We want a battery-powered multirotor drone that sprays crops, for spraying contractors and bigger farms who can't get a tractor onto wet or steep ground. It carries 40 L (40 kg) and puts out 24 L/min. It has to hover for 7 minutes with a full tank on one battery. The pack comes from our battery partner: 52 V, 30 Ah, 12.1 kg, 300 x 168 x 298 mm plus a handle, dropped in from above. Two people load the machine by hand, so keep it under 45 kg with the tank dry and the battery out. Open, it may be 3.5 m wide at most, because crews take off from farm tracks. Folded, it must go in a pickup bed, 1.2 m between the wheel arches and 1.5 m long.

It works outdoors in spray and rain, so aim for IP65. If one motor dies with a full tank, it must still come down under control. It should follow the ground, see obstacles ahead and behind, and know how much liquid is left. The tank has to lift out for washing without tools.

Plan for 20,000 a year. I'd like the build cost under $6,000 without the battery, so think hard before you specify anything expensive per piece. We have the usual spread of suppliers for this trade: machining, sheet metal, welding, forging, castings of all kinds, plastics and rubber, extrusions, composites, bought motors and electronics assembly.

The designer's answer:

## What a full tank asks for

The brief's ceiling is 45 + 12.1 + 40 = 97 kg at takeoff. I budget 92 kg, which is 902 N, or 226 N at each of four corners. The pack holds 52.22 V x 30 Ah = 1,567 Wh, so seven minutes allows 13.4 kW. Mass and rotor area therefore come first.

## Lifting it within 3.5 m

| Layout | Size at this load | Verdict |
|---|---|---|
| Four single rotors with the same total blade-disc area | 1,940 mm rotors, at least 3.9 m across | Too wide, and one dead motor loses a corner |
| Eight 1,372 mm rotors in a flat ring | About 5 m across | Too wide, eight arms to fold |
| Four coaxial pairs of 1,372 mm | 3.10 m wide, 2.84 m long | Chosen |

The price is efficiency, because each lower rotor works in the upper one's wash.

Each rotor has a direct-drive outrunner with a 100 x 33 mm stator and 48 rpm/V, which gives 0.2 N m/A. In hover it takes about 48 A in the windings for 9.5 N m; its peak is 15 N m at 77 A. If thrust follows torque, full thrust is 15 / 9.5 = 1.58 times hover, or 356 N a corner.

With one motor dead, its partner can give 0.79 of that corner's share at its peak. I plan on 0.67, which leaves it some thrust to steer with. The opposite corner throttles back to match and the other two rise to 1.33, which is within their 1.58. That carries the weight, but it also turns the machine, which the motors cannot stop while the rotors lean as drawn.

The motor shafts stand still and are hollow, with an 18 mm bore. The spray lance hangs from the lower shaft, and its hose and wires pass through it. A turning shaft would need another route round the rotor.

## Folding arms with cables inside

The front arms fold back 110° and the rear ones forward 134°. The frame rises 9° toward the tail, so the rear arms pass over the front ones.

A single pin through each hinge would block the power cables and the spray hose. I bolt a short 18 mm sleeve on each lug instead, which leaves 26 mm between the bolt ends.

- **Hinge moment:** 226 N x 0.7 m = 158 N m in hover and 250 N m at full thrust. Over 69 mm between the bushes' centres that is 3.6 kN, or 40 MPa on an 18 x 5 mm bush rated at 80 MPa.
- **Latch:** a cam lever, 15° past centre, squeezes disc springs by 0.7 mm and pulls 1 kN at 42 mm from the hinge, so it holds 42 N m.
- **Folding moment:** on the rear arms thrust pushes toward folding, 356 N x sin 3.5° x 0.7 m = 15 N m. A dead rotor can add 15 N m of torque. On the front arms thrust presses the hinge against its stop.

The arm tube is 50 x 46 mm carbon fibre. Where it leaves the root, full thrust gives 356 N x 0.602 m / 3,480 mm³ = 62 MPa. The same tube in aluminium would weigh about 500 g against 285 g.

## Carrying arms, tank and battery

Two 25 x 80 x 2 mm side beams and two crossbeams bolt into a rectangle. A moulded composite tub could be lighter, but it would cost more per piece; sawn extrusions serve the price.

The rear arms sweep 469 mm aft of their crossbeam, so they twist their brackets: 356 N x 0.469 m = 167 N m. Two dowels 56 mm apart take 3.0 kN each. If one 2 mm beam wall carries a dowel alone, that is 187 MPa of bearing pressure in 6061-T6. Sleeves inside the beam keep the M6 screws from crushing it.

The tank rests on three load cells, which weigh the liquid. Moulded ribs locate it. The battery stands behind it on two rails.

## Getting 24 L/min into the downwash

A nozzle boom would be another thing to fold. I hang one spinning-disc atomizer under each rotor pair, at 6 L/min each. At 12,000 rpm a 76 mm disc needs 0.1 kg/s x 1,257 rad/s x (0.038 m)² = 0.18 N m, about 230 W, from a motor that draws 280 W and is rated at just 0.18 N m.

Two pumps behind the tank's foot feed a two-channel flow meter, then a hose through each arm to a solenoid valve. The pumps drive their impellers through a closed shell, so there is no shaft seal to wear.

## Current, water and sensing

Hovering and spraying take 14.7 kW / 52.22 V = 282 A through a 400 A socket. Full thrust is about 640 A, close to the socket's 650 A limit for 30 s. The flight controller must cap both current and time there, and the battery partner has yet to be asked whether the pack can deliver it. Each motor has its own pair of AWG10 cables from the distribution board, so an arm comes off with its harness.

Speed controllers are potted in finned trays inside the motor mounts. Other boards are varnished, and all but the small lamp boards have sealed signal plugs. Neutral-curing silicone closes the lamp boards' plugs and the arms' power plugs once they are in; it is cut away to take an arm off. Radars at nose and tail and two forward and two downward cameras cover terrain and obstacles; two satellite antennas give the position.

## Pieces at 20,000 a year

| Pieces | Material | Process and what it asks |
|---|---|---|
| Beams, rails, weighing bar | Aluminium 6061-T6 | Extruded, sawn, drilled; constant section |
| Landing hoops | Aluminium 6061-T6 tube | Bent in the T4 temper at one 85 mm radius, then aged to T6 |
| Hinge brackets, arm roots, motor mounts, leg sockets, bell caps | Aluminium A380 | Die cast with draft; fits, seats and screw holes machined |
| Motor shafts, latch pins | Aluminium 7075-T6 | Turned |
| Rotor yokes | Steel S235 | Turned from tube; carries the magnets' flux |
| Blades, lances, fan rings, arm clips | PA6-GF30 | Injection moulded |
| Nose, tail and pod covers | ASA | Injection moulded, 2 to 2.5 mm walls |
| Pump casings, impellers, atomizer housings and discs | PP-GF30 | Injection moulded |
| Tank | HDPE | Blow moulded, 3 mm nominal wall |
| Avionics deck, spray plate | Aluminium 5052-H32 | Blanked; deck flanges bent |

The cost aim rules out milled brackets and carbon blades: 80,000 arm joints and 320,000 blades a year repay their tools.

Motors' stators and magnets, bearings, carbon tubes, pump motors, valves, radars, cameras, load cells and the battery socket are bought.

## Building and servicing it

1. Bolt the beams, brackets, clips and rails together; add load cells and distribution board.
2. Add the landing gear and avionics deck.
3. Build each arm on the bench with its harness, controllers and motors, seal its lamp board's plug, then hang it and link its latch.
4. Fit blades, lances and nose covers.
5. Fit the pumps to the tank, lower it in, seal the arms' power plugs, then add the rear cover and battery.

For washing, the battery comes out first, because the pumps reach under it; then the tank lifts out with its pumps. Four push-in couplings free the arm hoses, and the feed unplugs.

## Check against the brief

- **40 kg, 40 L:** payload met in the 92 kg budget, as full thrust is 4 x 356 = 1,424 N against 902 N; the tank's volume is to be tested by filling.
- **24 L/min:** not shown. The liquid alone takes all of the disc motors' rated 0.18 N m, so air drag and heating must be worked out, or stronger motors fitted, before release; flow through the long hoses is to be tested.
- **7 minutes' hover:** missed by the charge that must be kept for landing; the power is to be tested. 1,567 Wh / 13.4 kW = 7.0 min, which drains the pack with nothing in reserve. I set the flight controller to land the machine at 15% charge, which leaves 0.85 x 7.0 = 6.0 min of hover and about a minute for coming down. Would you take a shorter hover, or a larger and heavier pack?
- **Partner's pack:** the 300 x 168 x 298 mm body is drawn to size and drops in from above. The model adds a contact head 58 mm out at the back, rail grooves and latches, which the battery partner must agree to before release.
- **Under 45 kg:** to be tested by weighing; the budget allows 52.0 − 12.1 = 39.9 kg.
- **3.5 m open:** met, 3.10 m wide over the blade tips.
- **Pickup bed:** missed as drawn, as the straight blades stand out too far; the folded size is to be tested. Folded, it is about 0.75 m over the hubs and 0.97 m long. The blades must bend past each other and be strapped to the arms; left straight they stand out to about 1.35 m and miss. Four hook-and-loop straps, 25 mm wide and 1.1 m long, come in the box, one for each arm. A loop round the blades above and below the tube takes 2 x (0.27 + 0.18) = 0.90 m. The straps come off before flight, so that none can work loose into a rotor. Whether the blades stand being stowed bent has to be tested.
- **One dead motor:** missed as drawn, because the machine would spin. The thrust sum closes, but only at 1.33 x 9.5 = 12.6 N m a motor, a third above hover; to be tested. The controller must hold the dead motor's corner and the opposite one to 0.67, because at peak torque the partner has nothing left to steer with. Yet each rotor pair leans about 7° sideways at a lever of 1.08 m, so this split turns the machine with 226 N x 2 x (1.33 − 0.67) x sin 7° x 1.08 m = 39 N m, and the motors can set at most 2 x 12.6 + 4 x (15 − 12.6) = 35 N m against it. The rotors must lose that lean, and the opposite corner must fly on the one rotor that turns against the survivor. Thrust then folds the rear arms with 356 N x sin 11° x 0.7 m = 48 N m, or 63 N m with a dead rotor's 15, so their latches must be raised from 42 N m and the folded clearances checked again.
- **IP65:** missed as drawn, as the battery's contacts have no seal; the rest is to be tested. The covers only shed water, so protection rests on potting, varnish, silicone and sealed plugs. The battery's contacts have none of these, and a seal between pack and socket must be worked out with the battery partner.
- **Ground, obstacles:** sensors are fitted at both ends; performance to be tested.
- **Liquid left:** three load cells weigh it; accuracy in flight is to be tested.
- **Tank out without tools:** met, once the battery is out. Only its weight holds it on the load cells; the ribs keep it from sliding. A sharp drop or a tip-over can throw it up against the battery, whose spring latches must then hold both, so it needs hand latches, with enough play for the load cells to read true. The model that follows leaves out the loose blade straps, and has no tank latches, no seal at the battery's contacts and none of the dead-motor changes yet; all but the straps hold up its release.
- **20,000 a year:** the processes suit it, as most families are cast, moulded or extruded; the suppliers' yearly capacity isn't shown and has to be confirmed.
- **$6,000:** not costed; a fully priced parts list must settle it before tools are ordered. Die castings, moulded blades and sawn profiles serve it.

design.py (build123d, millimetres) builds the pieces and their assembly, and ends with product, the parts list, where each made piece names the folder of its shop programs. Part 1 of 4:

FILE: design.py
"""Coaxial eight-rotor spraying drone, 40 L. The nose points to -y, the aircraft's left to +x."""

import math
from functools import cache
from itertools import combinations
from types import SimpleNamespace as Sizes

from build123d import *


ADD, CUT, KEEP = Mode.ADD, Mode.SUBTRACT, Mode.INTERSECT
SIDES = LEFT, RIGHT = 1, -1
ENDS = FRONT, REAR = 0, 1
DRAFT = 1.5
STOCK = 0.5  # on cast faces that are machined
WALL = 2  # pods, sleeves, lances, radomes
COVER_WALL = 2.5
CLEAR = {3: 3.4, 4: 4.5, 5: 5.5, 6: 6.6}
PITCH = {3: 0.5, 4: 0.7, 5: 0.8, 6: 1, 8: 1.25, 10: 1.5}
PILOT = {2.9: 2.4, 4.2: 3.4}
RIVET, RIVET_L, RIVET_HEAD, RIVET_NECK = {3: 5, 4: 6}, {3: 7.5, 4: 8.5}, 0.5, 3.8  # blind rivet nuts, flush in thin walls
CLINCH = {3: 4.2, 4: 5.4}  # holes for self-clinching nuts
VOLTS = 52.22
WATTS = Sizes(rotor=1650, pump=150, atomizer=280, valve=4, hub=90, radar=18, spotlight=8, vision=12, gimbal=4, radio=8)  # in hover with a full tank

# Frame. It rises toward the tail; its stations run aft from the front crossbeam.
FRAME_AT, FRAME_RAKE = (0, -425, 492), 9
BEAM_W, BEAM_H, BEAM_WALL = 25, 80, 2
BEAM_IN, BEAM_FROM, BEAM_TO = 153, -42, 778
BEAM_OUT, BEAM_X, BEAM_TOP = BEAM_IN + BEAM_W, BEAM_IN + BEAM_W / 2, BEAM_H / 2
CROSS_STATIONS = (0, 690)
CROSS_W, CROSS_H, CROSS_WALL, CROSS_BOSS = 60, 46, 3, 12
PORTS = [(a * (CROSS_W - CROSS_BOSS) / 2, b * (CROSS_H - CROSS_BOSS) / 2) for a in SIDES for b in SIDES]
PORT_THREAD = 20
CABLE_WAY = 33  # an XT90 plug passes once the split grommets are out
DOWELS, DOWEL, DOWEL_HOLE = [(side * 28, 0) for side in SIDES], (8, 30), 8.1  # they take each arm's twist into the side beam; the play is for the scatter of their distance
BAR_STATION, BAR_W, BAR_H, BAR_WALL, BAR_MITRE = 192, 20, 30, 1.5, 40  # weighing bar under the nose cover
LEG_BOLTS = ((90, 152), (650, 760))
CRUSH_D, CRUSH_BORE, CRUSH_HOLE, WASHER_M6 = 10, 7, 10.2, (6.4, 12, 1.6)  # sleeves through the beam; washer ISO 7089
CRUSH_SHORT = 0.3  # so that the screws grip the beam before they meet the sleeves
DUCT_STATIONS, DUCT_L, DUCT_H, DUCT_SCREWS = (325, 555), 140, 31, 50
RAIL_Y, RAIL_Z, RAIL_L, RAIL_W, RAIL_H, RAIL_SCREWS = 137, 580, 100, 30, 9, 22
CELL_STATION, CELL_H, CELL_SCREWS, BEARER_L = 426, 18, 48, 68  # load cells
TANK_PADS = ((10, 6, 0.9), (19, 3, 0.3))  # front and side: width, thickness, squeeze
DECK_FROM, DECK_TO, DECK_T, DECK_SCREWS = 56, 178, 1.5, (68, 168)
DECK_FLANGE, DECK_FLANGE_L = 18, 300

# Arms, as on the left side: heading and dihedral of the tube, roll of the hinge axis and of the rotor axis about it,
# distance from the beam to the hinge, its drop and the thickness of its foot, way and angle of folding, and where the folded tube lies in its clip.
ARMS = (
    Sizes(heading=-25, dihedral=1.3, hinge_roll=-7.5, pod_roll=6.5, reach=42, drop=0, foot=7, way=1, fold=110, clip=290),
    Sizes(heading=42, dihedral=-2.9, hinge_roll=-11, pod_roll=-7.5, reach=116, drop=3.5, foot=8, way=-1, fold=134, clip=190),
)
ARM_L, POD_TOE = 700, 3
CLIP_R, CLIP_W, CLIP_WALL, CLIP_JAW = 33, 18, 4.5, 26
BUMPER_AT, BUMPER_D, BUMPER_H, BUMPER_STEM = 17.5, 16, 10, 6  # two of them, past the tube's middle, hold it in its clip with 90 N
TUBE_D, TUBE_BORE, TUBE_FROM, TUBE_L = 50, 46, 34, 612
STOP, EAR_T, ROOT_END, ROOT_D, ROOT_BORE = 22, 8, 98, 59, TUBE_D + 0.2
LUG_IN, LUG_OUT, LUG_R, ROOT_SCREW, ROOT_SEAT = 22.5, 31, 20, 72, 30.2
CHEEK_IN, CHEEK_OUT, WEB_IN, WEB_OUT = 32, 37.5, 46, 51
FORK_END, FORK_R, FORK_FLOOR = 2 - WEB_IN, 6.5, (-24, -34)  # the milled part of a bracket's fork
PIVOT_D, PIVOT_L, PIVOT_BOLT, BUSH_D = 18, 7, 10, 20  # a sleeve is bolted on each lug, so that the cables cross the axis between them
LUG_DRAFT = STOP * math.tan(math.radians(0.55))
LATCH_PIN, LATCH_PIN_D, LEVER_PIN_D, PIN_FLAT, PIN_PLAY, LINK_SWING = (-2, -42), 14, 12, 3.5, 0.1, 38
CAM_R, CAM_THROW, CAM_PAST, LEVER_L, LEVER_W, LEVER_TIP, LEVER_SLOT = 10, 2, 15, 84, 28, 20, 13
WEAR_T, WEAR_FACE = 1.5, STOP + EAR_T + 1  # the cam runs on a steel plate
WEAR_PLAN = [(-48.5, -14.2, 1), (-34, -14.2, 2), (-34, 14.2, 2), (-48.5, 14.2, 1), (-48.5, 3.6, 1), (-37.5, 3.6, 3), (-37.5, -3.6, 3), (-48.5, -3.6, 1)]
LATCH_SPRING_FREE, LATCH_NIP = 6.8, 0.7  # the shut lever squeezes the disc springs by this much and pulls 1 kN
LATCH_HEAD = PIN_FLAT + LATCH_SPRING_FREE - LATCH_NIP
LEVER_PIN = (WEAR_FACE + CAM_R + CAM_THROW * math.cos(math.radians(CAM_PAST)), LATCH_PIN[1])
KEEPER_D, KEEPER_L = 56, 70
CATCH_W, CATCH_T, CATCH_ROOT, CATCH_AT, CATCH_BARB, CATCH_OPEN = 14, 2.2, -27.5, -50.5, 2, 5
MAGNET_AT, MAGNET_FACE, MAGNET = (24, 9.6), -31, (5, 3)  # on the lever, over a reed switch in the arm root
SENSOR_D, SENSOR_L, SENSOR_R, SENSOR_ANGLE = 6, 12, 29, 18
PLUG_STATIONS, PLUG_T, PLUG_D, PLUG_BORE = (84, 612), 10, TUBE_BORE + 0.6, 17.5

# Pod: x outward, z along the rotor axis. Rows: height, reach outward, reach inward, half width, fullness outward and inward.
POD_ROWS = [(-70, 59, 59, 59, 2, 2), (-37, 92, 62, 68, 2.4, 3), (37, 92, 62, 68, 2.4, 3), (68, 59, 59, 59, 2, 2)]
POD_SCREWS = [(x, z * 46.5) for x in (-46, 68) for z in SIDES]
SADDLE, MOUNT_H, MOUNT_GAP, MOUNT_FLOOR = -87, 40, 0.3, 3.5
MOUNT_PLAN = [(-49, -54, 26), (81, -54, 42), (81, 54, 42), (-49, 54, 26)]
PEG_AT, PEG_D = -18, 6  # each saddle has a peg in the tube
CLAMP_SCREWS, CLAMP_BOSS = [(x, y * 32) for x in (-112, -66) for y in SIDES], 14
SLEEVE_W, SLEEVE_H, SLEEVE_R, SLEEVE_L, SLEEVE_END = 86, 69, 19, 127, 649
SLEEVE_SCREW, SLEEVE_SEAT = SLEEVE_END - ARM_L - SADDLE, 31.8
SLEEVE_RIBS, RIB_HALF = range(28, 100, 6), 24
INTAKE_X, INTAKE_W, INTAKE_H, INTAKE_END = -32, 26, 15, 39  # the motors draw air in here and over the controllers' fins
LAMP_W, LAMP_H, LAMP_IN, LAMP_OUT = 16, 34, 29, 44
ESC_PLAN = [(-10, -49, 6), (75, -49, 37), (75, 49, 37), (-10, 49, 6), (-10, 10, 5), (11, 10, 5), (11, -10, 5), (-10, -10, 5)]
ESC_SCREWS, ESC_FLOOR, ESC_PAD, ESC_RIM = [(x, side * y) for x, y in ((58, 22), (-2, 43)) for side in SIDES], 24.5, 0.5, 8.5
ESC_WELLS = [[(-7.5, 14, 2), (4, 14, 2), (4, 22, 3), (45, 22, 2), (45, 42.5, 2), (6, 42.5, 2), (6, 36, 3), (-7.5, 36, 2)],  # under the soldered leads, as the board sees them
             [(-7.5, -35, 2), (0, -35, 2), (0, -15, 2), (-7.5, -15, 2)]]
ESC_CANS, ESC_CAN_D = [(x, y) for x in (12, 25.5, 39) for y in (25.5, 39)], 12.5  # the link capacitors stand out of the potting
ESC_PARTS = [(18, 70, -20, 17.5, 2.5), (-6, 36, -45.5, -15.5, 3), (35, 58, -40, -19, 2), (49.5, 59.5, 20, 35, 2.5), (5, 11, 13.5, 18, 2.5)]  # bounds and height of the groups of parts under the potting
WELL_DEPTH, PHASE_COLLAR = 3.5, 6
PHASE_X, PHASE_PITCH, BOARD_T, LEAD_HOLE, SUPPLY_HOLES = 41, 12, 1.6, 3.4, [(-1.5, 19.5), (-1.5, 30.5)]

# Motor, from the mount's face outward. Stator 100 x 33; bearings 6805; circlip DIN 471.
STATOR_D, STATOR_BORE, STATOR_Z, STATOR_H = 100, 64, 20, 33
BELL_D, YOKE_BORE, YOKE_Z, CAP_Z, CAP_T = 109, 105, 18, 64, 4
SHAFT_D, SHAFT_BORE, SHAFT_ENDS, STUB_D, BASE_HUB = 25, 18, (81, 129), 24, 22
BASE_BORE, STATOR_SEAT, SPIGOT_D, SPIGOT_L, LEAD_IN = SHAFT_D - 0.05, STATOR_BORE + 0.06, YOKE_BORE + 0.08, 6, 0.5  # press fits
BEARING_D, BEARING_W, BEARING_Z = 37, 7, (24, 70)
BEARING_SEAT = BEARING_D - 0.02  # N7
SHIM, CIRCLIP_Z, CIRCLIP_GROOVE = (SHAFT_D + 0.1, 28, 1), 78.05, 23.9  # the shim keeps the circlip off the outer ring
COVER_D, COVER_Z, COVER_H = 40, 77.6, 5  # closes the upper bell over bearing and shaft
STUB_GROOVE, STUB_KEY, STUB_KEY_D = 123, 115, 4  # the lance hangs in a groove and is keyed in a cross hole
MOTOR_SCREWS = [(a * 17, b * 17) for a in SIDES for b in SIDES]
FAN_D, FAN_SCREWS = 130, [(0, -44), (0, 44)]
ROTOR_D, BLADE_PIVOT, BLADE_SEAT, BLADE_ROOT, BLADE_BOLT, WASHER_T, CLAMP_T = 1372, 37, 82, 12, 10, 1, 4
BLADE_BUSH, BLADE_BUSH_L, WASHER_D = 16, 16, 30  # the bolt clamps a steel bush; the blade turns on it under a spring washer
BLADE_BORE, BLADE_SPRING_Z = BLADE_BUSH + 0.1, BLADE_SEAT + 2 * WASHER_T + BLADE_ROOT
BLADE_Z, CLAMP_Z = BLADE_SEAT + WASHER_T + BLADE_ROOT / 2, BLADE_SEAT + BLADE_BUSH_L
# Blade rows: span from the bolt, leading edge, trailing edge, thickness, pitch angle
BLADE_ROWS = [(10, 14, -14, 4, 0), (40, 18, -20, 5.2, 6), (90, 28, -44, 6, 17), (150, 36, -66, 6.4, 20), (250, 34, -62, 6, 16),
              (400, 27, -48, 5, 11.5), (550, 18, -32, 3.6, 8.5), (620, 9, -23, 2.8, 7.5), (ROTOR_D / 2 - BLADE_PIVOT, 0, -18, 2, 7.5)]
ROTOR_ANGLES = (0, 170, 150, 15, 120, 110, 165, 140)

# Lances, from the top of the collar; x inward. Outline, valve, head, screws, swivel about the rotor axis.
LANCE_TOP, LANCE_HALF = -149, 22
LANCES = (
    Sizes(outline=[(-18, -22), (-18, -70), (-10, -98), (100, -98), (102, -72), (90, -46), (62, -24)], valve=(0, -62), head=(78, -80), screws=[(60, -46), (32, -85)], swivel=-14),
    Sizes(outline=[(-18, -34), (-18, -74), (-6, -142), (36, -178), (100, -180), (100, -152), (44, -62), (14, -34)], valve=(10, -124), head=(82, -162), screws=[(24, -64), (68, -136)], swivel=0),
)
VALVE_CAGE = [(22, 1.2, 23, 12.8), (22, 1.2, 23, -12.8), (1.2, 9, 38.8, -5), (1.2, 18, -8.7, 0)]  # ribs: width, height, place
COLLAR_SCREWS, COLLAR_EAR, LANCE_EYE = [(-19, -7.5), (19, -7.5)], 5.7, (40, -96)
HEAD_D, HEAD_H, FEED_Z, FEED_END, DISC_D, DISC_Z = 43, 68, -62, -44, 76, -76
FEED_BORE, FEED_BARB, BARB = 5, 7, 0.5  # 6 L/min to each head
GALLERY, GALLERY_GAP, ATOMIZER_SEAT = (6, 9), 0.8, -57.5  # the liquid runs round the shaft and out over the disc's hub
DISC_HUB = -HEAD_H - GALLERY_GAP - DISC_Z
ATOMIZER_SCREWS, ATOMIZER_L = [(0, -13), (0, 13)], 50

# Landing gear. Each hoop lies in a plane that leans inward.
LEG_D, LEG_WALL, HOOP_R, HOOP_LEAN, HOOP_X, FOOT_R = 24, 1.5, 85, 8, 229, 17
FOOT_Y, LEG_RAKE, RAMP, ARCH = (-279, 338), (10, 15), (29, 33), 80
CROSSBAR_D, CROSSBAR_Z, TEE_L, TEE_SEAT, TEE_BOLTS = 18, (269, 231), 42, 15, (18, 32)
SOCKET_L, SOCKET_BORE, SOCKET_CORE, SOCKET_FLOOR, SOCKET_BOLT, SOCKET_FLANGE = 58, LEG_D + 0.2, 22, 16, 46, 6

# Tank, from the lowest point under its filler. Corners are the centres of its blends.
TANK_AT, TANK_R, TANK_WALL = (0, -55, 240), 22, 3
TANK_BODY = [(124, 0, 425), (124, 0, 62), (66, 0, 22), (122, 75, 422), (122, 75, 65), (65, 75, 27), (121, -116, 422), (121, -116, 114), (92, -144, 422), (92, -144, 122), (55, -32, 24)]
TANK_HEAD = [(236, 0, 462), (178, 0, 493), (234, 75, 460), (175, 75, 490), (176, -130, 454), (128, -128, 485), (78, -198, 442), (66, -176, 471)]
TANK_PANELS = [[(48, 254, 8), (48, 165, 8), (0, 138, 8), (-52, 175, 8), (-52, 254, 8), (0, 260, 8)], [(0, 126, 8), (66, 90, 8), (0, 76, 8), (-24, 108, 8)]]  # raised for grooves
TANK_BACK = 75 + TANK_R
KEEL_R, KEEL_PLAY = 5, 1  # ribs under brow and shoulders locate the tank on the load cells
NECK_AT, NECK_LEAN, NECK_D, NECK_H, CAP_D, CAP_H = (128, 0, 490), 13, 106, 65, 122, 24
GASKET, GASKET_T, GASKET_SQUEEZE = (NECK_D - 12, NECK_D + 2), 3, 1  # the cap's lugs keep it in
THREAD_LEAD, THREAD_DEPTH, THREAD_DROP, LUG_SPAN = 8, 2.2, 10, 50  # two starts, a quarter turn
LUG_Z = GASKET_SQUEEZE - GASKET_T - THREAD_DROP - THREAD_DEPTH
SUMP_D, SUMP_H, SUMP_HOLE, BOWL_R = 48, 22, 25, 15
SUMP_GASKET, SUMP_GAP, SUMP_THREAD, SUMP_SPAN = (30, 54, 6), 4, 8, 55
SUMP_FLANGE, SUMP_EARS = 43.6, 60  # the cap's flange, and the angle of its two ears on the nut's ledge
SUMP_LUG_Z, SUMP_SKIRT = SUMP_GAP + SUMP_THREAD + THREAD_DEPTH, SUMP_GAP + 14
TANK_INSERTS, INSERT_D, INSERT_L, INSERT_COLLAR = [(x * 104, z) for x in SIDES for z in (68, 128)], 10, 8, 5
PLATE_T, PUMP_X, PUMP_Z, PUMP_AXIS, METER_Z, SPRAY_BOARD_Z = 2, 92, -8, 31, 98, 48
IMPELLER_HUB = 5
PUMP_SCREWS = [(a * 22, b * 22) for a in SIDES for b in SIDES]
PUMP_FEET, METER_SCREWS, SPRAY_SCREWS = [(34, 15), (34, 29)], [(-60, 23), (60, 23)], [(-58, 0), (58, 0)]

# Nose, in the frame's stations and heights. Corners are the centres of its blends.
NOSE_R, NOSE_SEAM, NOSE_TOP, BELLY, BELLY_END = 10, -43, 73.5, -80, 160
VISOR = [(142, -30, 34), (131, -30, 63.5), (140, -30, -38), (121, -30, -70), (70, -66, 60), (70, -66, -42), (128, -53, 60), (130, -51, -40), (64, -54, -68), (114, -48, -68)]
HOOD = [(138, -60, 30), (175, 50, 30), (177, 200, 30), (127, -60, 63.5), (150, 50, 63.5), (155, 198, 63.5)]
PAN = [(142, -60, -30), (142, 180, -30), (121, -60, -70), (121, 180, -70)]
EYE_AT, CHIN_AT, SLIT_AT, SLIT_SLANT = (108, -74, 49), (102, -21, -88), (-30, 53), 40
VISOR_SCREWS, HOOD_WELLS, HOOD_SCREWS, PAN_SCREWS = 50, (62, -8), 110, (-18, 66)
AERIAL_AT, GIMBAL_AT, GIMBAL_DROP, GIMBAL_SCREWS = (110, 30), -27, 40, [(a * 40, b) for a in SIDES for b in (5, 90)]
RADAR_AT, RADAR_D, RADAR_BASE, RADAR_H = (0, -380, 602), 110, 24, 144
RADAR_SCREWS, RADAR_PLUG, MODULE_SCREWS = [(-38, 0), (38, 0)], (0, -24), [(-22, 26), (22, 26)]
REAR_RADAR_X, REAR_RADAR_DROP, HANGER_W = 92, 75, 16
HUB_AT, HUB_SCREWS, HUB_DROP = (-52, 117), [(a * 44, b * 40) for a in SIDES for b in SIDES], 6
RADIO_SCREWS = [(-41, 0), (41, 0)]
AVIONICS_AT, AVIONICS_SCREWS, FLIGHT_SCREWS = (52, 117), [(a * 45, b * 26) for a in SIDES for b in SIDES], [(a * 30, b * 42) for a in SIDES for b in SIDES]
DAMPER_D, DAMPER_H = 8, 8  # four gel mounts carry the inertial sensors at 17 Hz

# Tail
BATTERY_Z, BATTERY_W, BATTERY_D, BATTERY_H = 387, 300, 168, 298
SOCKET_SCREWS, SOCKET_H = [(a * 48, b * 9) for a in SIDES for b in SIDES], 27
BLADES, BLADES_H, BLADES_LEAD, PAWL = (70, 22), 18, 3, 4  # the socket's floating block, and the reach of the pack's latch
BUS_T, BUS_ROWS, BUS_POSTS, BUS_POST_HOLE = 3.2, ((-36, -60), (12, -12)), [(side * 11, y) for side in SIDES for y in (26, 12)], 7.2
BUS_Y, BUS_SCREWS = 40, [(a * 20, b) for a in SIDES for b in (-78, 44)]
ANTENNA_STATION, ANTENNA_D, ANTENNA_RISE, ANTENNA_STUD, ANTENNA_SCREWS = 736.5, 78, 32, 12, [(0, -14), (0, 12)]


def sin(degrees):
    return math.sin(math.radians(degrees))


def cos(degrees):
    return math.cos(math.radians(degrees))


def tan(degrees):
    return math.tan(math.radians(degrees))


def seat(origin, z, x=None):
    return Plane(origin, x_dir=x, z_dir=z).location


def point(place, *spot):
    return (place * Pos(*spot)).position if spot else place.position


def way(place, *direction):
    return point(place, *direction) - place.position


def mirrored(vector, side):
    return Vector(side * vector.X, vector.Y, vector.Z)


FLIP = Rot(180, 0, 0)
FRAME = Pos(FRAME_AT) * Rot(FRAME_RAKE, 0, 0)
CROSSBEAMS = [FRAME, Pos(point(FRAME, 0, CROSS_STATIONS[REAR], 0))]
TANK = Pos(TANK_AT)
NECK = Pos(NECK_AT) * Rot(0, NECK_LEAN, 0)
SPRAY_PLATE = TANK * seat((0, TANK_BACK + INSERT_COLLAR, 0), (0, 1, 0), (-1, 0, 0))
CELLS = [FRAME * Pos(0, BAR_STATION, BEAM_TOP + BAR_H), *(FRAME * Pos(side * BEAM_X, CELL_STATION, BEAM_TOP) * Rot(0, 0, -90) for side in SIDES)]
HOOPS = {side: seat((side * HOOP_X, 0, FOOT_R), (cos(HOOP_LEAN), 0, side * sin(HOOP_LEAN)), (0, 1, 0)) for side in SIDES}


@cache
def arm_places(end, side):
    """Bracket, hinge, tube and pod of one arm. The arm folds toward the hinge's +y."""
    arm = ARMS[end]
    heading = Rot(0, 0, arm.heading) * Rot(0, -arm.dihedral, 0)
    along, axis, up = way(heading, 1, 0, 0), *(way(heading * Rot(roll, 0, 0), 0, 0, 1) for roll in (arm.hinge_roll, arm.pod_roll))
    out = (Vector(1, 0, 0) - axis * axis.X).normalized()
    pivot = point(CROSSBEAMS[end], BEAM_OUT, 0, 0) + out * arm.reach - axis * arm.drop
    pivot, along, axis, up, out = (mirrored(v, side) for v in (pivot, along, axis * (arm.way * side), up, out))
    tube = seat(pivot, up, along)
    pod = tube * Pos(ARM_L + SADDLE, 0, 0) * Rot(0, -POD_TOE, 0) * Pos(-SADDLE, 0, 0)
    lance = pod * Pos(0, 0, LANCE_TOP) * Rot(0, 0, 180 + side * LANCES[end].swivel)
    sleeve = tube * seat((SLEEVE_END, 0, 0), (-1, 0, 0), (0, -side, 0))
    return Sizes(end=end, side=side, bracket=seat(pivot, axis, out), hinge=seat(pivot, axis, along), tube=tube, pod=pod, lance=lance, sleeve=sleeve,
                 lamp=sleeve * seat((LAMP_IN, 0, SLEEVE_L - LAMP_W / 2), (1, 0, 0), (0, 1, 0)),
                 valve=lance * Pos(LANCES[end].valve[0], 0, LANCES[end].valve[1]), head=lance * Pos(LANCES[end].head[0], 0, LANCES[end].head[1]))


def leg_line(end):
    """In the hoop's plane: where a leg leaves its foot's bend, and its way up."""
    aft = 2 * end - 1
    return Vector(FOOT_Y[end] + aft * HOOP_R * cos(LEG_RAKE[end]), HOOP_R * (1 + sin(LEG_RAKE[end]))), Vector(-aft * sin(LEG_RAKE[end]), cos(LEG_RAKE[end]))


@cache
def leg_places(end, side):
    """Socket and tee of one leg, z up along the tube."""
    start, up = leg_line(end)
    start, up, normal = point(HOOPS[side], start), way(HOOPS[side], up), way(FRAME, 0, 0, 1)
    to_beam = (point(FRAME, 0, 0, -BEAM_TOP) - start).dot(normal) / up.dot(normal)
    to_tee = (CROSSBAR_Z[end] - start.Z) / up.Z
    return Sizes(to_beam=to_beam, to_tee=to_tee, socket=seat(start + up * to_beam, up, way(HOOPS[side], 0, 0, side)),
                 tee=seat(start + up * to_tee, up, (up * up.X - Vector(1, 0, 0)) * side))


def clip_place(end, side):
    """The foot of an arm's clip on the beam, the centre of the folded tube as seen from it, and the angle at which the tube leaves."""
    folded = arm_places(end, LEFT).hinge * Rot(0, 0, ARMS[end].fold)
    centre, along = point(FRAME.inverse() * folded, ARMS[end].clip, 0, 0), way(FRAME.inverse() * folded, 1, 0, 0)
    up = Vector(0, -along.Z / along.Y, 1).normalized()
    foot = FRAME * seat((side * BEAM_OUT, centre.Y - centre.Z * up.Y / up.Z, 0), Vector(side, 0, 0).cross(up), (side, 0, 0))
    out = way(FRAME.inverse() * folded, 0, -1, 0)
    return foot, (centre.X - BEAM_OUT, centre.Z / up.Z), math.degrees(math.atan2(out.dot(up), out.X))


def clip_screws(end):
    return [(math.copysign(y, -clip_place(end, LEFT)[1][1]), 0) for y in (8, 30)]


# Sketches and features that the pieces share


def box(x0, x1, y0, y1, radius=0):
    return [(x0, y0, radius), (x1, y0, radius), (x1, y1, radius), (x0, y1, radius)]


def centred(width, height, radius=0, x=0, y=0):
    return box(x - width / 2, x + width / 2, y - height / 2, y + height / 2, radius)


def outline(corners, inset=0):
    """The sketch of a polygon through corners (x, y, radius), moved in by inset."""
    spots = [Vector(c[0], c[1]) for c in corners]
    hand = math.copysign(1, sum(a.cross(b).Z for a, b in zip(spots, spots[1:] + spots[:1])))
    bends = []
    for k, corner in enumerate(corners):
        before, after = (spots[k] - spots[k - 1]).normalized(), (spots[(k + 1) % len(spots)] - spots[k]).normalized()
        half = math.atan2(before.cross(after).Z * hand, before.dot(after)) / 2
        inward = Vector(0, 0, hand).cross(before + after).normalized()
        tip = spots[k] + inward * (inset / math.cos(half))
        radius = max(corner[2] - inset * math.copysign(1, half), 0.2) if len(corner) > 2 and corner[2] else 0
        back = radius * abs(math.tan(half))
        bends.append((tip - before * back, tip + inward * math.copysign(radius / math.cos(half) - radius, half), tip + after * back, radius))
    edges = []
    for bend, following in zip(bends, bends[1:] + bends[:1]):
        edges += [Edge.make_three_point_arc(*bend[:3])] if bend[3] else []
        edges.append(Edge.make_line(bend[2], following[0]))
    return Face(Wire(edges))


def stack(corners, levels, at=Location(), mode=ADD):
    """A ruled loft through one outline at levels (z, inset)."""
    return loft([at * Pos(0, 0, z) * outline(corners, inset) for z, inset in levels], ruled=True, mode=mode)


def pad(corners, z0, z1, draft=DRAFT, at=Location(), inset=0, mode=ADD):
    """An outline extruded from z0 to z1, narrowing by its draft."""
    if draft:
        return stack(corners, [(z0, inset), (z1, inset + abs(z1 - z0) * tan(draft))], at, mode)
    return extrude(at * Pos(0, 0, z0) * outline(corners, inset), z1 - z0, dir=way(at, 0, 0, 1), mode=mode)


def turn(profile, at=Location(), mode=ADD):
    """A half section (radius, z, corner radius) revolved about z."""
    return revolve(at * Rot(90, 0, 0) * outline(profile), Axis(at.position, way(at, 0, 0, 1)), mode=mode)


def ring(bore, outside, z0, z1, at=Location(), mode=ADD):
    return turn(box(bore / 2, outside / 2, z0, z1), at, mode)


def posts(spots, d, z0, z1, draft=DRAFT, at=Location(), mode=ADD):
    """Round bosses, d across at z0 and narrowing toward z1."""
    return [turn([(0, z0), (d / 2, z0), (d / 2 - abs(z1 - z0) * tan(draft), z1), (0, z1)], at * Pos(x, y, 0), mode) for x, y in spots]


def holes(spots, d, z0, z1, draft=0, at=Location()):
    return posts(spots, d, z0, z1, draft, at, CUT)


def blind_hole(d, depth, at):
    """Drilled along -z, with the drill's point."""
    turn([(0, 1), (d / 2, 1), (d / 2, -depth), (0, -depth - d / 2 / tan(59))], at, CUT)


def blended(corners, radius):
    """The faceted body round corners and their mirror images in x, its edges blended by radius."""
    spots = [Vector(p) for p in sorted({(side * x, y, z) for x, y, z in corners for side in SIDES})]
    facets = {}
    for a, b, c in combinations(spots, 3):
        normal = (b - a).cross(c - a)
        if normal.length > 1e-6:
            heights = [normal.normalized().dot(p - a) for p in spots]
            if max(heights) < 1e-6 or min(heights) > -1e-6:
                facets[tuple(k for k, h in enumerate(heights) if abs(h) < 1e-6)] = normal
    faces = []
    for members, normal in facets.items():
        flat = Plane(sum((spots[k] for k in members), Vector()) / len(members), z_dir=normal)
        faces.append(Face(Wire.make_polygon(sorted((spots[k] for k in members), key=lambda p: math.atan2((p - flat.origin).dot(flat.y_dir), (p - flat.origin).dot(flat.x_dir))))))
    return Solid(Shell(faces)).fix().offset_3d([], radius, kind=Kind.ARC)


CENTRE = [(0, 0)]
ALONG_X = seat((0, 0, 0), (1, 0, 0), (0, 1, 0))  # sketch in y, z
ACROSS = Rot(90, 0, 0)  # sketch in x, z; its z runs to -y


# Arm hinge and latch. raw=True gives a casting before it is machined.


def bracket_foot(end, side):
    """The beam's face as seen from a bracket, z outward and x along the crossbeam's y."""
    return arm_places(end, side).bracket.inverse() * CROSSBEAMS[end] * seat((side * BEAM_OUT, 0, 0), (side, 0, 0), (0, 1, 0))


def open_swing(end):
    """How far the open arm stands off its bracket's x."""
    return way(arm_places(end, LEFT).bracket, 1, 0, 0).get_angle(way(arm_places(end, LEFT).hinge, 1, 0, 0))


def make_hinge_bracket(end, side, raw=False):
    swing, back, lean = open_swing(end), -ARMS[end].reach - 12, tan(0.55)
    foot, hinge = bracket_foot(end, side), Rot(0, 0, -swing)
    tip = (STOP - (WEB_OUT + 4) * sin(swing)) / cos(swing)
    with BuildPart() as bracket:
        nose = point(hinge, STOP, STOP * tan((swing + 80) / 2), 0)
        pad([(back, -WEB_OUT - 4), (tip, -WEB_OUT - 4), (nose.X, nose.Y, STOP - 0.5), (back, nose.Y + (nose.X - back) * tan(10))], -50, 50, 0)
        pad(box(-WEB_OUT, 80, -CHEEK_OUT, CHEEK_OUT, 7), STOP, back, -0.55, ALONG_X, mode=KEEP)
        pad(box(-WEB_IN, 80, -CHEEK_IN + 0.3, CHEEK_IN - 0.3, 2), STOP + 1, back, 0.55, ALONG_X, mode=CUT)
        plate = pad(box(-WEB_OUT + 2, 38, -CHEEK_OUT + 1, CHEEK_OUT - 1, 6), back, back + 30, at=ALONG_X, mode=Mode.PRIVATE)
        add(plate.split(Plane(foot).offset(ARMS[end].foot), Keep.BOTTOM))
        if end == REAR:
            pad(box(33, 37.5, 1.5 - CHEEK_OUT, CHEEK_OUT - 1.5), back, back + 42, 0.6, ALONG_X)  # closes the long fork against twisting
        split(bisect_by=Plane(foot), keep=Keep.TOP)
        holes([(0, foot.position.Z)], CABLE_WAY + 7, back + 28, back, 4, ALONG_X)
        # the latch's screw swings through this slot in the web, whose end stops it
        pin, swung = point(hinge, *LATCH_PIN), swing + LINK_SWING
        slot = pin.X + (WEB_IN - (STOP + 1 - pin.X) * lean + pin.Y) / tan(swung) - 3.03 / sin(swung)
        pad([(slot, -3.6, 1), (STOP, -4.6), (STOP, 4.6), (slot, 3.6, 1)], WEB_IN - 5, WEB_OUT + 5, 0, ACROSS, mode=CUT)
        if not raw:
            pad(box(FORK_END, 60, -CHEEK_IN, CHEEK_IN, FORK_R), FORK_FLOOR[end], STOP + 2, 0, ALONG_X, mode=CUT)
            holes(CENTRE, BUSH_D, -50, 50)
            holes(PORTS, CLEAR[6], -1, ARMS[end].foot + 1, at=foot)
            holes(DOWELS, DOWEL_HOLE, -1, ARMS[end].foot + 1, at=foot)
            holes([LATCH_PIN], LATCH_PIN_D + PIN_PLAY, -50, 50, at=hinge)
    return bracket.part


SENSOR = Pos(LEVER_PIN[0] + MAGNET_AT[0], 0, 0) * Rot(90 - SENSOR_ANGLE, 0, 0) * Pos(0, 0, SENSOR_R)


def make_arm_root(raw=False):
    with BuildPart() as root:
        top = LUG_OUT + 0.9
        pad([(-50, -24, 5), (-22, -top, 4), (22, -top, 4), (30.5, -8, 20), (30.5, 8, 20), (22, top, 4), (-22, top, 4), (-50, 24, 5)], STOP, STOP + EAR_T, at=ALONG_X)
        turn([(0, STOP + 1), (ROOT_D / 2 + 0.3, STOP + 1), (ROOT_D / 2 - 1, ROOT_END, 1), (0, ROOT_END)], ALONG_X)
        for up in SIDES:
            lug = pad([(STOP, -LUG_R - 1.5), (STOP, LUG_R + 1.5), (-LUG_R, LUG_R, LUG_R - 0.5), (-LUG_R, -LUG_R, LUG_R - 0.5)], 0, up * 40, 0, mode=Mode.PRIVATE)
            add(lug & pad([(STOP, up * LUG_IN), (STOP, up * top), (-STOP, up * (LUG_OUT + 0.3)), (-STOP, up * (LUG_IN + 2 * LUG_DRAFT))], -30, 30, 0, ACROSS, mode=Mode.PRIVATE))
            loft([ALONG_X * Pos(0, 0, x) * outline(centred(w, t, 1, -18 - w / 2, up * 17.5)) for x, w, t in ((STOP + EAR_T - 1, 29, 5), (ROOT_SCREW, 3, 3))], ruled=True)
        pad(centred(12, 2 * LUG_OUT - 0.1, 1), STOP + EAR_T - 1, ROOT_SCREW + 7, 0.6, ALONG_X)
        pad(box(-56, -37.5, -3.6, 3.6, 3), STOP + EAR_T + 1, STOP - 1, at=ALONG_X, mode=CUT)
        pad(WEAR_PLAN[:4], WEAR_FACE - WEAR_T, WEAR_FACE, -3, ALONG_X, -0.15, CUT)
        pad(centred(50, 2 * LUG_IN, 3), STOP, STOP + 4, 5, ALONG_X, mode=CUT)
        turn([(0, STOP + 3), (LUG_IN - 1, STOP + 3), (LUG_IN + 0.5, TUBE_FROM), (TUBE_D / 2 - 1.6, TUBE_FROM), (TUBE_D / 2 - 0.3, ROOT_END + 1), (0, ROOT_END + 1)], ALONG_X, CUT)
        if not raw:
            holes(CENTRE, ROOT_BORE, TUBE_FROM, ROOT_END + 1, at=ALONG_X)
            holes(CENTRE, PIVOT_BOLT, -top, top)
            holes(CENTRE, SENSOR_D + 0.1, -SENSOR_L, 2, at=SENSOR)
            for face in (Location(), FLIP):
                pad(box(-30, 60, -60, 40), LUG_OUT, 40, 0, face, mode=CUT)
                holes([(ROOT_SCREW, 0)], 5, 20, LUG_OUT, at=face)
                holes([(ROOT_SCREW, 0)], 10, ROOT_SEAT, LUG_OUT, at=face)
    return root.part


LEVER_CAM = (-CAM_THROW * cos(CAM_PAST), -CAM_THROW * sin(CAM_PAST))
LEVER_PARTING = Pos(0, LEVER_CAM[1], 0) * ACROSS
MAGNET_SEAT = Pos(MAGNET_AT[0], MAGNET_FACE - LEVER_PIN[1], MAGNET_AT[1]) * ACROSS


def lever_channel(mode=CUT):
    """The way of the latch's screw and its key."""
    return pad(box(-13, LEVER_L + 2, -5.3, 5.3), 5, -20, -0.8, LEVER_PARTING, mode=mode)


def make_latch_lever(raw=False):
    """A cam lever. Shut, its cam stands past dead centre and its heels lie on the arm root."""
    y = LEVER_CAM[1]
    with BuildPart() as lever:
        posts([LEVER_CAM], 2 * CAM_R, -LEVER_W, LEVER_W, 0)
        pad([(0, y - 8), (LEVER_L, y - 7.5, 2), (LEVER_L + 0.5, y), (LEVER_L - 2, y + 1), (0, y + 3)], -LEVER_W, LEVER_W, 0)
        flanks = [(x, -side * width / 2, radius) for side in SIDES for x, width, radius in ((-20, LEVER_W, 0), (28, LEVER_W, 20), (48, LEVER_TIP, 20), (LEVER_L + 2, LEVER_TIP, 0))[::side]]
        stack(flanks, [(-12, 0.3), (0, 0), (12, 0.3)], LEVER_PARTING, KEEP)
        posts(CENTRE, MAGNET[0] + 2.8, 0, 11, -1, MAGNET_SEAT)
        holes(CENTRE, MAGNET[0] + 0.1, MAGNET[1], -1, -1, MAGNET_SEAT)
        pad(centred(5, 19, 1.5, 44), 0, LATCH_PIN[1] + y + ROOT_D / 2 - 1.25, 2, LEVER_PARTING)
        lever_channel()
        stack(box(-18, 12.5, -LEVER_SLOT / 2, LEVER_SLOT / 2), [(-12, -0.25), (5, 0), (12, -0.2)], LEVER_PARTING, CUT)
        if not raw:
            holes(CENTRE, LEVER_PIN_D + PIN_PLAY, -LEVER_W, LEVER_W)
    return lever.part


def make_latch_pin():
    with BuildPart() as pin:
        Cylinder(LATCH_PIN_D / 2, 2 * CHEEK_OUT)
        chamfer(pin.edges().filter_by(GeomType.CIRCLE), 0.5)
        holes(CENTRE, 6, -LATCH_PIN_D, LATCH_PIN_D, at=ALONG_X)
    return pin.part


def make_lever_pin():
    """The disc springs under the latch screw's head lie on its flat."""
    with BuildPart() as pin:
        Cylinder(LEVER_PIN_D / 2, LEVER_W)
        chamfer(pin.edges().filter_by(GeomType.CIRCLE), 0.5)
        pad(centred(2 * LEVER_PIN_D, LEVER_SLOT), PIN_FLAT, LEVER_PIN_D, 0, ALONG_X, mode=CUT)
        holes(CENTRE, 6.2, -LEVER_PIN_D, LEVER_PIN_D, at=ALONG_X)
    return pin.part


def make_wear_plate():
    return make_plate(WEAR_PLAN, [], [], WEAR_T)


def make_latch_spring():
    """Four pairs of discs, set face to face, as squeezed."""
    bore, outside, thickness = 6.2, 12.5, 1.4
    step = (LATCH_SPRING_FREE - LATCH_NIP) / 4
    cone = step - thickness
    rim = [(r, k * 2 * step + z) for k in range(2) for r, z in ((bore / 2 + 0.3, 0), (outside / 2, cone), (outside / 2, 2 * step - cone))]
    with BuildPart() as spring:
        turn([(bore / 2, 0), *rim, (bore / 2 + 0.3, 4 * step), (bore / 2, 4 * step)])
    return spring.part


def make_latch_keeper():
    """A collar on the tube. The lever snaps in between its guide and its catch, which a thumb bends aside to let it out."""
    face, barb = LEVER_TIP / 2 + 0.15, LEVER_TIP / 2 + 0.15 - CATCH_BARB
    catch = [(-20, face), (CATCH_AT, face), (CATCH_AT, barb), (CATCH_AT - 1, barb), (CATCH_AT - 9, face + 2, 0.8), (CATCH_AT - 8, face + 2 + CATCH_T, 0.8), (CATCH_AT - 3, face + CATCH_T, 3), (-20, face + CATCH_T + 0.4)]
    guide = [(-20, -face), (-44, -face), (-48, -face - 1.4), (-48, -face - CATCH_T, 0.5), (-20, -face - CATCH_T - 0.8)]
    with BuildPart() as keeper:
        turn([(0, 0), (KEEPER_D / 2, 0), (KEEPER_D / 2 - 0.7, KEEPER_L, 1), (0, KEEPER_L)], ALONG_X)
        for profile in (catch, guide):
            pad(profile, 0, CATCH_W, 0.55, ALONG_X)
        r = ROOT_BORE / 2
        turn([(0, -1), (r + 0.35, -1), (r, KEEPER_L / 2), (r + 0.35, KEEPER_L + 1), (0, KEEPER_L + 1)], ALONG_X, CUT)
    return keeper.part


def make_slug(d, length):
    with BuildPart() as slug:
        turn([(0, 0), (0.45 * d, 0), (d / 2, 0.05 * d), (d / 2, length - 0.05 * d), (0.45 * d, length), (0, length)])
    return slug.part


def clip_mouth(end):
    _, centre, angle = clip_place(end, LEFT)
    return Pos(*centre) * Rot(0, 0, angle)


def bumper_seats(end):
    return [clip_mouth(end) * seat((BUMPER_AT, side * CLIP_R, 0), (0, -side, 0)) for side in SIDES]


def make_arm_clip(end, raw=False):
    """An open truss that ends in a fork, whose floor stops the folded arm."""
    x, y, _ = clip_mouth(end).position
    half, r, floor = CLIP_W / 2, CLIP_R + CLIP_WALL, -TUBE_D / 2 - (0.75, 0.25)[end]
    outside, hollow = [(-half, 0.15), (0, 0), (half, 0.15)], lambda inset: [(-half - 1, inset - 0.2), (0, inset), (half + 1, inset - 0.2)]
    fork = lambda length: [(floor - CLIP_WALL, -r, r - 0.5), (length, -r), (length, r), (floor - CLIP_WALL, r, r - 0.5)]
    with BuildPart() as clip:
        lean = math.copysign(17, y)
        truss = [(0, lean - 17), (x + floor + 6, y - 15), (x + floor + 6, y + 15), (0, lean + 17)]
        stack(truss, outside)
        stack([(*c, 3) for c in truss], hollow(3.5), mode=CUT)
        stack(box(0, 4, -38, 38, 1), outside)
        stack(fork(CLIP_JAW), outside, clip_mouth(end))
        stack(fork(2 * CLIP_JAW), hollow(CLIP_WALL), clip_mouth(end), CUT)
        if not raw:
            holes(clip_screws(end), CLEAR[4], -1, 4.5, at=ALONG_X)
            holes([(BUMPER_AT, 0)], BUMPER_STEM, -r - 1, r + 1, at=clip_mouth(end) * ACROSS)
    return clip.part


def make_clip_bumper():
    r = BUMPER_STEM / 2
    with BuildPart() as bumper:
        turn([(0, BUMPER_H), (BUMPER_D / 2, BUMPER_H, 2), (BUMPER_D / 2, 0), (r, 0), (r, -CLIP_WALL), (r + 0.8, -CLIP_WALL), (r - 1, -CLIP_WALL - 2.5), (0, -CLIP_WALL - 2.5)])
    return bumper.part


def make_arm_tube(end, side):
    """The holes for the motor mount's pegs are turned against those at the root, and so set each rotor's cant."""
    arm, hinge = arm_places(end, side), Pos(-TUBE_FROM, 0, 0)
    with BuildPart() as tube:
        ring(TUBE_BORE, TUBE_D, 0, TUBE_L, ALONG_X)
        holes([(ROOT_SCREW, 0)], 5.2, -TUBE_D, TUBE_D, at=hinge)
        holes(CENTRE, SENSOR_D + 0.5, -SENSOR_L, 0, at=hinge * SENSOR)
        holes([(ARM_L + SADDLE + PEG_AT, 0)], PEG_D + 0.1, -TUBE_D, TUBE_D, at=hinge * arm.hinge.inverse() * arm.tube)
    return tube.part


def make_cap_gasket():
    return make_ring(*GASKET, GASKET_T)


def make_tube_grommet():
    return make_ring(PLUG_BORE, PLUG_D, PLUG_T)


def make_ring(bore, outside, height):
    with BuildPart() as washer:
        ring(bore, outside, 0, height)
    return washer.part


# Motor pod


def saddle_place(up):
    return Pos(SADDLE, 0, 0) * Rot(0, up * POD_TOE, 0)


def intake_notch(mode=CUT):
    """The pod shells' intakes plug in here, and the lamp's wires pass over them."""
    w, h = INTAKE_W / 2 + 0.2, INTAKE_H / 2 + 0.3
    return pad([(INTAKE_X + side * x, z, r) for side in SIDES for x, z, r in ((w + 0.15, -1, 0), (w, h, 3), (4, h, 1), (3, h + 5.5, 2))[::side]], -80, 80, 0, ACROSS, mode=mode)


def make_motor_mount(up, raw=False):
    """One half of the twin mount: a cup that carries a motor, with half of the clamp for the arm tube."""
    saddle = saddle_place(up)
    tube, tube_end = saddle * ALONG_X, TUBE_FROM + TUBE_L - ARM_L - SADDLE
    with BuildPart() as mount:
        stack(MOUNT_PLAN, [(0, 0), (MOUNT_H - 2, 1), (MOUNT_H, 3)])
        turn([(0, -39), (TUBE_D / 2 + 3, -36), (TUBE_D / 2 + 3, 48), (0, 48)], tube)
        pad(box(-120, -36, -38, 38, 7), 0, 4)
        posts(CLAMP_SCREWS, 13, 0, CLAMP_BOSS)
        posts(CENTRE, 9, TUBE_D / 2, SLEEVE_SEAT, 6, saddle)
        stack(MOUNT_PLAN, [(-1, 2.5), (MOUNT_H - MOUNT_FLOOR - 1.5, 3.4), (MOUNT_H - MOUNT_FLOOR, 4.9)], mode=CUT)
        turn([(0, -45), (TUBE_D / 2, -45), (TUBE_D / 2, tube_end), (21, tube_end + 0.6), (21, 52), (0, 52)], tube, CUT)
        posts([(PEG_AT, 0)], PEG_D + 0.1, TUBE_D / 2 + 0.7, TUBE_BORE / 2, POD_TOE + 1, saddle)
        split(bisect_by=Plane.XY.offset(MOUNT_GAP))
        floor = (MOUNT_H - MOUNT_FLOOR - 0.5, MOUNT_H + 0.5)
        holes(CENTRE, 22, *floor, 3)
        for window in (centred(11, 36, 4, PHASE_X), centred(7, 28, 3, 56), centred(7, 24, 3, 68)):
            pad(window, *floor, 3, mode=CUT)
        holes(CLAMP_SCREWS, 4, 0, CLAMP_BOSS - 2, 2)
        intake_notch()
        if not raw:
            holes(MOTOR_SCREWS, CLEAR[5], *floor)
            holes(ESC_SCREWS, CLEAR[4], *floor)
            holes(CENTRE, 3, 20, SLEEVE_SEAT + 1, at=saddle)
            holes(CLAMP_SCREWS, CLEAR[5] if up > 0 else 5, 0, CLAMP_BOSS + 1)
    return mount.part


PHASE_WINDOW = centred(9, 34, 4, PHASE_X)
ESC_FINS = [(3, 16, 30), (3, 52, 71), (9, 16, 30), (9, 52, 71), (15, 52, 70), (24.5, -5, 50), (30, -5, 66), (35.5, -5, 62), (41, 6, 56), (46.5, 6, 44)]


def controller_hollow(top, mode):
    """The inside of the tray up to top, with the wells under the solder joints."""
    pad(ESC_PLAN, 0, -top, -DRAFT, inset=1.7, mode=mode)
    for well in ESC_WELLS:
        pad(well, 0, -WELL_DEPTH, 3, FLIP, mode=mode)
    pad(PHASE_WINDOW, 0, PHASE_COLLAR, 2, mode=mode)


def make_controller_case(raw=False):
    """The finned tray in which a speed controller's board is potted; z = 0 is its floor."""
    top = MOUNT_H - MOUNT_FLOOR - ESC_FLOOR
    with BuildPart() as case:
        pad(ESC_PLAN, -ESC_RIM, 2.5, 1)
        for well in ESC_WELLS:
            pad(well, -2, -WELL_DEPTH - WALL, 2, FLIP, -1.8)
        pad(PHASE_WINDOW, 2, PHASE_COLLAR, 2, inset=-1.8)
        for side in SIDES:
            for y, x0, x1 in ESC_FINS:
                pad(box(x0, x1, side * y - 1.1, side * y + 1.1, 0.9), 2, top - 0.5, 2)
        posts(ESC_SCREWS, 9, 2, top)
        controller_hollow(ESC_RIM + 1, CUT)
        if not raw:
            holes(ESC_SCREWS, 4, -1, top)
    return case.part


def make_potting():
    with BuildPart() as resin:
        controller_hollow(ESC_RIM - 0.5, ADD)
        add([make_gap_pad(), Pos(0, 0, -ESC_PAD) * FLIP * make_controller_board()], mode=CUT)
        holes(ESC_CANS, ESC_CAN_D, ESC_PAD + BOARD_T, ESC_RIM, at=FLIP)
        for *bounds, height in ESC_PARTS:
            pad(box(*bounds), ESC_PAD + BOARD_T, ESC_PAD + BOARD_T + height, 0, FLIP, mode=CUT)
    return resin.part


def make_gap_pad():
    """It lies under the transistors, clear of the solder joints."""
    return make_plate([(15, -18, 3), (71, -18, 3), (71, 18, 3), (52, 40, 3), (15, 40, 3)], [PHASE_WINDOW], [], -ESC_PAD)


def pod_section(z, outward, inward, half, full_out, full_in, inset, side):
    """Half of the pod's section at one row, with draft at the seam; hollows run 1 past the seam."""
    spots = []
    for step in range(13):
        c, s = cos(15 * step), sin(15 * step)
        reach, full = (outward, full_out) if c > 0 else (inward, full_in)
        r = (abs(c) ** full + abs(s) ** full) ** (-1 / full)
        spots.append(Vector((reach - inset * (1.3 if c > 0 else 1)) * r * c, side * ((half - inset) * r * s - (step % 12 == 0) * bool(inset)), z))
    curve = Edge.make_spline(spots, [Vector(-0.06, side * turned, 0) * 17 for turned in SIDES], parameters=list(range(13)), scale=False)
    return Face(Wire([curve, Edge.make_line(spots[-1], spots[0])]))


def pod_body(side, inset=0, mode=Mode.PRIVATE):
    rows = [(z + bool(inset) * 0.01 * ((k == 3) - (k == 0)), *rest) for k, (z, *rest) in enumerate(POD_ROWS)]
    return loft([pod_section(*row, inset, side) for row in rows], ruled=True, mode=mode)


def screw_wells(spots, side, depth):
    """Wells for screws that join two shells at y = 0: clearance on the +y shell, pilot holes on the other."""
    floor = 2.5 if side > 0 else 9
    holes(spots, 6.2, -side * floor, -side * depth, -0.75, ACROSS)
    holes(spots, 3.2 if side > 0 else PILOT[2.9], side * 0.5, -side * (floor + 0.5), 0, ACROSS)


def sleeve_notch(side, mode=CUT):
    w, h = side * (SLEEVE_W / 2 + 0.1), SLEEVE_H / 2
    return pad([(-side * 25, -h - 1.4), (w, -h, SLEEVE_R), (w, h, SLEEVE_R), (-side * 25, h + 1.4)], -60, 42, 0, saddle_place(1) * ALONG_X, mode=mode)


def intake(side, inset, mode, start=INTAKE_END):
    return pad(centred(INTAKE_W, INTAKE_H, 3.5, INTAKE_X), -side * start, -side * 90, -0.6, ACROSS, inset, mode)


def make_pod_shell(side):
    with BuildPart() as shell:
        pod_body(side, mode=ADD)
        add(pod_body(side, WALL) - posts(POD_SCREWS, 9.4, side * 2, -side * 70, -0.75, ACROSS, Mode.PRIVATE) - intake(side, 0, Mode.PRIVATE), mode=CUT)
        intake(side, 1.5, CUT, INTAKE_END - 1)
        screw_wells(POD_SCREWS, side, 70)
        sleeve_notch(side)
    return shell.part


def make_arm_sleeve(raw=False):
    plan = centred(SLEEVE_W, SLEEVE_H, SLEEVE_R)
    with BuildPart() as sleeve:
        pad(plan, 0, SLEEVE_L, 1)
        fillet(sleeve.edges().group_by(Axis.Z)[-1], 3)
        add([pad(centred(2 * RIB_HALF, 1.6, 0, 0, z), side * 34, side * (SLEEVE_W / 2 + 2 - z * tan(1)), 1, ALONG_X, mode=Mode.PRIVATE) for side in SIDES for z in SLEEVE_RIBS])
        stack(plan, [(-1, WALL), (SLEEVE_L - WALL - 1, WALL + 2.2), (SLEEVE_L - WALL, WALL + 3.2)], mode=CUT)
        holes(CENTRE, TUBE_D + 0.3, SLEEVE_L - 4, SLEEVE_L + 1)
        pad(box(LAMP_IN, 50, -LAMP_H / 2, LAMP_H / 2), SLEEVE_L - LAMP_W, SLEEVE_L + 1, -0.6, mode=CUT)
        if not raw:
            holes([(0, SLEEVE_SCREW)], CLEAR[3], -SLEEVE_H, SLEEVE_H, at=ACROSS)
    return sleeve.part


def make_lamp_lens():
    plan, height = centred(LAMP_H, LAMP_W, 3), LAMP_OUT - LAMP_IN
    with BuildPart() as lens:
        stack(plan, [(0, 0), (height - 2, 0.15), (height, 2)])
        stack(plan, [(-1, 1.3), (4, 1.4), (4.01, 2), (height - 3, 2.1), (height - 2, 2.8)], mode=CUT)
    return lens.part

# Motor and rotor


def make_motor_base(raw=False):
    top, r = STATOR_Z + STATOR_H, STATOR_SEAT / 2
    with BuildPart() as base:
        seat_wall = [(r + 1, STATOR_Z + STOCK), (r + 0.4, top)] if raw else [(r, STATOR_Z), (r, top - LEAD_IN), (r - LEAD_IN, top)]
        turn([(11.4, 0), (r + 2.4, 0), (r + 2, STATOR_Z + STOCK * raw), *seat_wall, (r - 2.2, top), (r - 3.2, 4, 1.5), (17, 4, 1.5), (16.4, BASE_HUB), (12, BASE_HUB)])
        for quarter in range(4):
            pad(box(16, r - 2, -5, 5), 3, 12, 2, Rot(0, 0, 90 * quarter + 45))
        holes(MOTOR_SCREWS, 4, 13, 2, 2)
        if not raw:
            turn([(0, -1), (BASE_BORE / 2, -1), (BASE_BORE / 2, BASE_HUB - LEAD_IN), (BASE_BORE / 2 + LEAD_IN, BASE_HUB), (0, BASE_HUB)], mode=CUT)
            holes(MOTOR_SCREWS, 5, -1, 13)
    return base.part


def shaft_profile(lower):
    """A fixed hollow shaft. The lower motor's runs on through its rotor and carries the lance; the press fixture turns its cross hole to the lance's swivel."""
    r, end = SHAFT_D / 2, SHAFT_ENDS[lower]
    tip = [(r, SHAFT_ENDS[0] - 0.5), (STUB_D / 2, SHAFT_ENDS[0])] + [(STUB_D / 2, end - 0.5), (STUB_D / 2 - 0.5, end)] * lower
    return [(r - 0.5, 1), (r, 1.5), (r, BASE_HUB), (r + 1.5, BASE_HUB), (r + 1.5, BEARING_Z[0]), (r, BEARING_Z[0]), *tip]


def make_motor_shaft(lower):
    with BuildPart() as shaft:
        turn([(SHAFT_BORE / 2, 1), *shaft_profile(lower), (SHAFT_BORE / 2, SHAFT_ENDS[lower])])
        ring(CIRCLIP_GROOVE, 30, CIRCLIP_Z - 0.05, CIRCLIP_Z + 1.25, mode=CUT)
        if lower:
            ring(STUB_D - 2, 30, STUB_GROOVE, STUB_GROOVE + 3, mode=CUT)
            holes([(0, STUB_KEY)], STUB_KEY_D, -SHAFT_D, SHAFT_D, at=ACROSS)
    return shaft.part


def make_stator():
    """36 wound teeth."""
    with BuildPart() as stator:
        ring(STATOR_BORE, STATOR_D, STATOR_Z, STATOR_Z + STATOR_H)
        with BuildSketch(Plane.XY.offset(STATOR_Z - 6)):
            with PolarLocations(42, 36):
                Rectangle(11, 5.6)
        extrude(amount=STATOR_H + 12)
    return stator.part


def make_magnet_ring():
    """42 arc magnets in a spacer cage."""
    with BuildPart() as magnets:
        with BuildSketch(Plane.XY.offset(STATOR_Z)):
            Circle(YOKE_BORE / 2 - 0.05)
            Circle(STATOR_D / 2 + 0.5, mode=CUT)
            with PolarLocations(STATOR_D / 2 + 0.5, 42):
                Rectangle(2, 1.2, mode=CUT)
        extrude(amount=STATOR_H)
    return magnets.part


def make_rotor_yoke():
    with BuildPart() as yoke:
        ring(YOKE_BORE, BELL_D, 0, CAP_Z - YOKE_Z)
        chamfer(yoke.edges().filter_by(GeomType.CIRCLE).group_by(Axis.Z)[-1], 0.4)
    return yoke.part


BLADE_BOLTS, BOLT_SEAT = [(side * BLADE_PIVOT, 0) for side in SIDES], 6


def make_bell_cap(raw=False):
    low, high, top, r = BEARING_Z[0] - 1, BEARING_Z[1] + BEARING_W, CAP_Z + CAP_T, SPIGOT_D / 2
    with BuildPart() as cap:
        rim = [(r + 0.4, CAP_Z - SPIGOT_L), (r + 0.6, CAP_Z), (BELL_D / 2 + 0.6, CAP_Z), (BELL_D / 2 + 0.4, top)] if raw else [(r - LEAD_IN, CAP_Z - SPIGOT_L), (r, CAP_Z - SPIGOT_L + LEAD_IN), (r, CAP_Z), (BELL_D / 2, CAP_Z), (BELL_D / 2, top)]
        turn([(17.5, low), (21.3, low), (22, CAP_Z, 2), (49.5, CAP_Z, 1), (49.9, CAP_Z - SPIGOT_L), *rim, (25, top, 1), (24.6, BLADE_SEAT - 0.5), (19.7, BLADE_SEAT - 0.5), (19.5, high), (17, high), (16.6, CAP_Z)])
        posts(BLADE_BOLTS, 20, top - 1, BLADE_SEAT, 2)
        for a in SIDES:
            pad([(a * x, b * y) for b in SIDES for x, y in ((40, 7), (14, 18.5), (16, 15), (22, 6))[::b]], top - 1, BLADE_SEAT - 0.5)  # carries the blade's pull round the hub
            pad([(a * x, b * y, 1.6) for b in SIDES for x, y in ((28.5, 6.4), (21.8, 10.4))[::b]], BLADE_SEAT + 0.5, top, 2, mode=CUT)
            for b in SIDES:
                pad([(a * x, b * y, radius) for x, y, radius in ((45, 13, 3), (34, 34, 12), (7, 47, 3), (7, 29, 3))], top + 0.5, CAP_Z - 0.5, 3, mode=CUT)
        holes(BLADE_BOLTS, 6.2, BLADE_SEAT + 0.5, CAP_Z - 0.5, 1.5)
        if not raw:
            for mouth, floor, inward in ((low, BEARING_Z[0] + BEARING_W, 0.5), (high, BEARING_Z[1], -0.5)):
                turn([(0, mouth), (BEARING_SEAT / 2 + LEAD_IN, mouth), (BEARING_SEAT / 2, mouth + inward), (BEARING_SEAT / 2, floor), (0, floor)], mode=CUT)
            turn([(0, BLADE_SEAT), (COVER_D / 2 + 2 * LEAD_IN, BLADE_SEAT), (COVER_D / 2, BLADE_SEAT - 2 * LEAD_IN), (COVER_D / 2, COVER_Z), (0, COVER_Z)], mode=CUT)
            holes(BLADE_BOLTS, 8, CAP_Z - 1, BLADE_SEAT)
            for x, y in BLADE_BOLTS:
                blind_hole(BLADE_BOLT, BOLT_SEAT, Pos(x, y, BLADE_SEAT))
            holes(FAN_SCREWS, 3, CAP_Z - 1, top)
    return cap.part


def make_fan_ring():
    """Its vanes fling air and spray away from the windows in the motor's cap."""
    r = FAN_D / 2
    with BuildPart() as fan:
        turn([(50, 0), (BELL_D / 2 + 0.2, 0), (BELL_D / 2 + 0.3, -3.5), (BELL_D / 2 + 2, -3.5), (BELL_D / 2 + 2.2, 0), (r - 2, 0), (r - 1.8, -2.5), (r - 0.1, -2.5), (r, 0), (r - 0.1, WALL), (50.1, WALL)])
        for x, y in FAN_SCREWS:
            pad(centred(10, 14, 3, x, y * 1.05), 0, WALL)
        for step in range(24):
            pad(box(51.5, r - 0.6, -0.7, 0.7), 1, 6, at=Rot(0, 0, 15 * step + 7.5))
        holes(FAN_SCREWS, CLEAR[3], -1, 3)
    return fan.part


CLAMP_PLAN = [(-50, -10, 9), (0, -23, 30), (50, -10, 9), (50, 10, 9), (0, 23, 30), (-50, 10, 9)]
CLAMP_HOLES = [((0, 0), STUB_D + 4), *((spot, BLADE_BOLT + 0.2) for spot in BLADE_BOLTS)]


def make_blade_clamp():
    return make_plate(CLAMP_PLAN, [], CLAMP_HOLES, CLAMP_T)


def blade_line(row, hand, skin):
    """Points along the chord of a blade's section: skin is 1 above, -1 below and 0 on the camber line."""
    x, lead, trail, thickness, angle = row
    spots = []
    for f in (0, 0.06, 0.16, 0.32, 0.55, 0.8, 1):
        y = lead + (trail - lead) * f
        swell = 2.6 * math.sqrt(f) * (1 - f)
        spots.append(Vector(x, hand * y, y * tan(angle) + (lead - trail) * sin(angle) * f * (1 - f) / 2 + skin * (0.5 + (thickness - 1) / 2 * swell)))
    return spots


def blade_section(row, hand):
    above, below = blade_line(row, hand, 1), blade_line(row, hand, -1)[::-1]
    curve = lambda spots: Edge.make_spline(spots, parameters=list(range(len(spots))))
    return Face(Wire([curve(above), Edge.make_line(above[-1], below[0]), curve(below), Edge.make_line(below[-1], above[0])]))
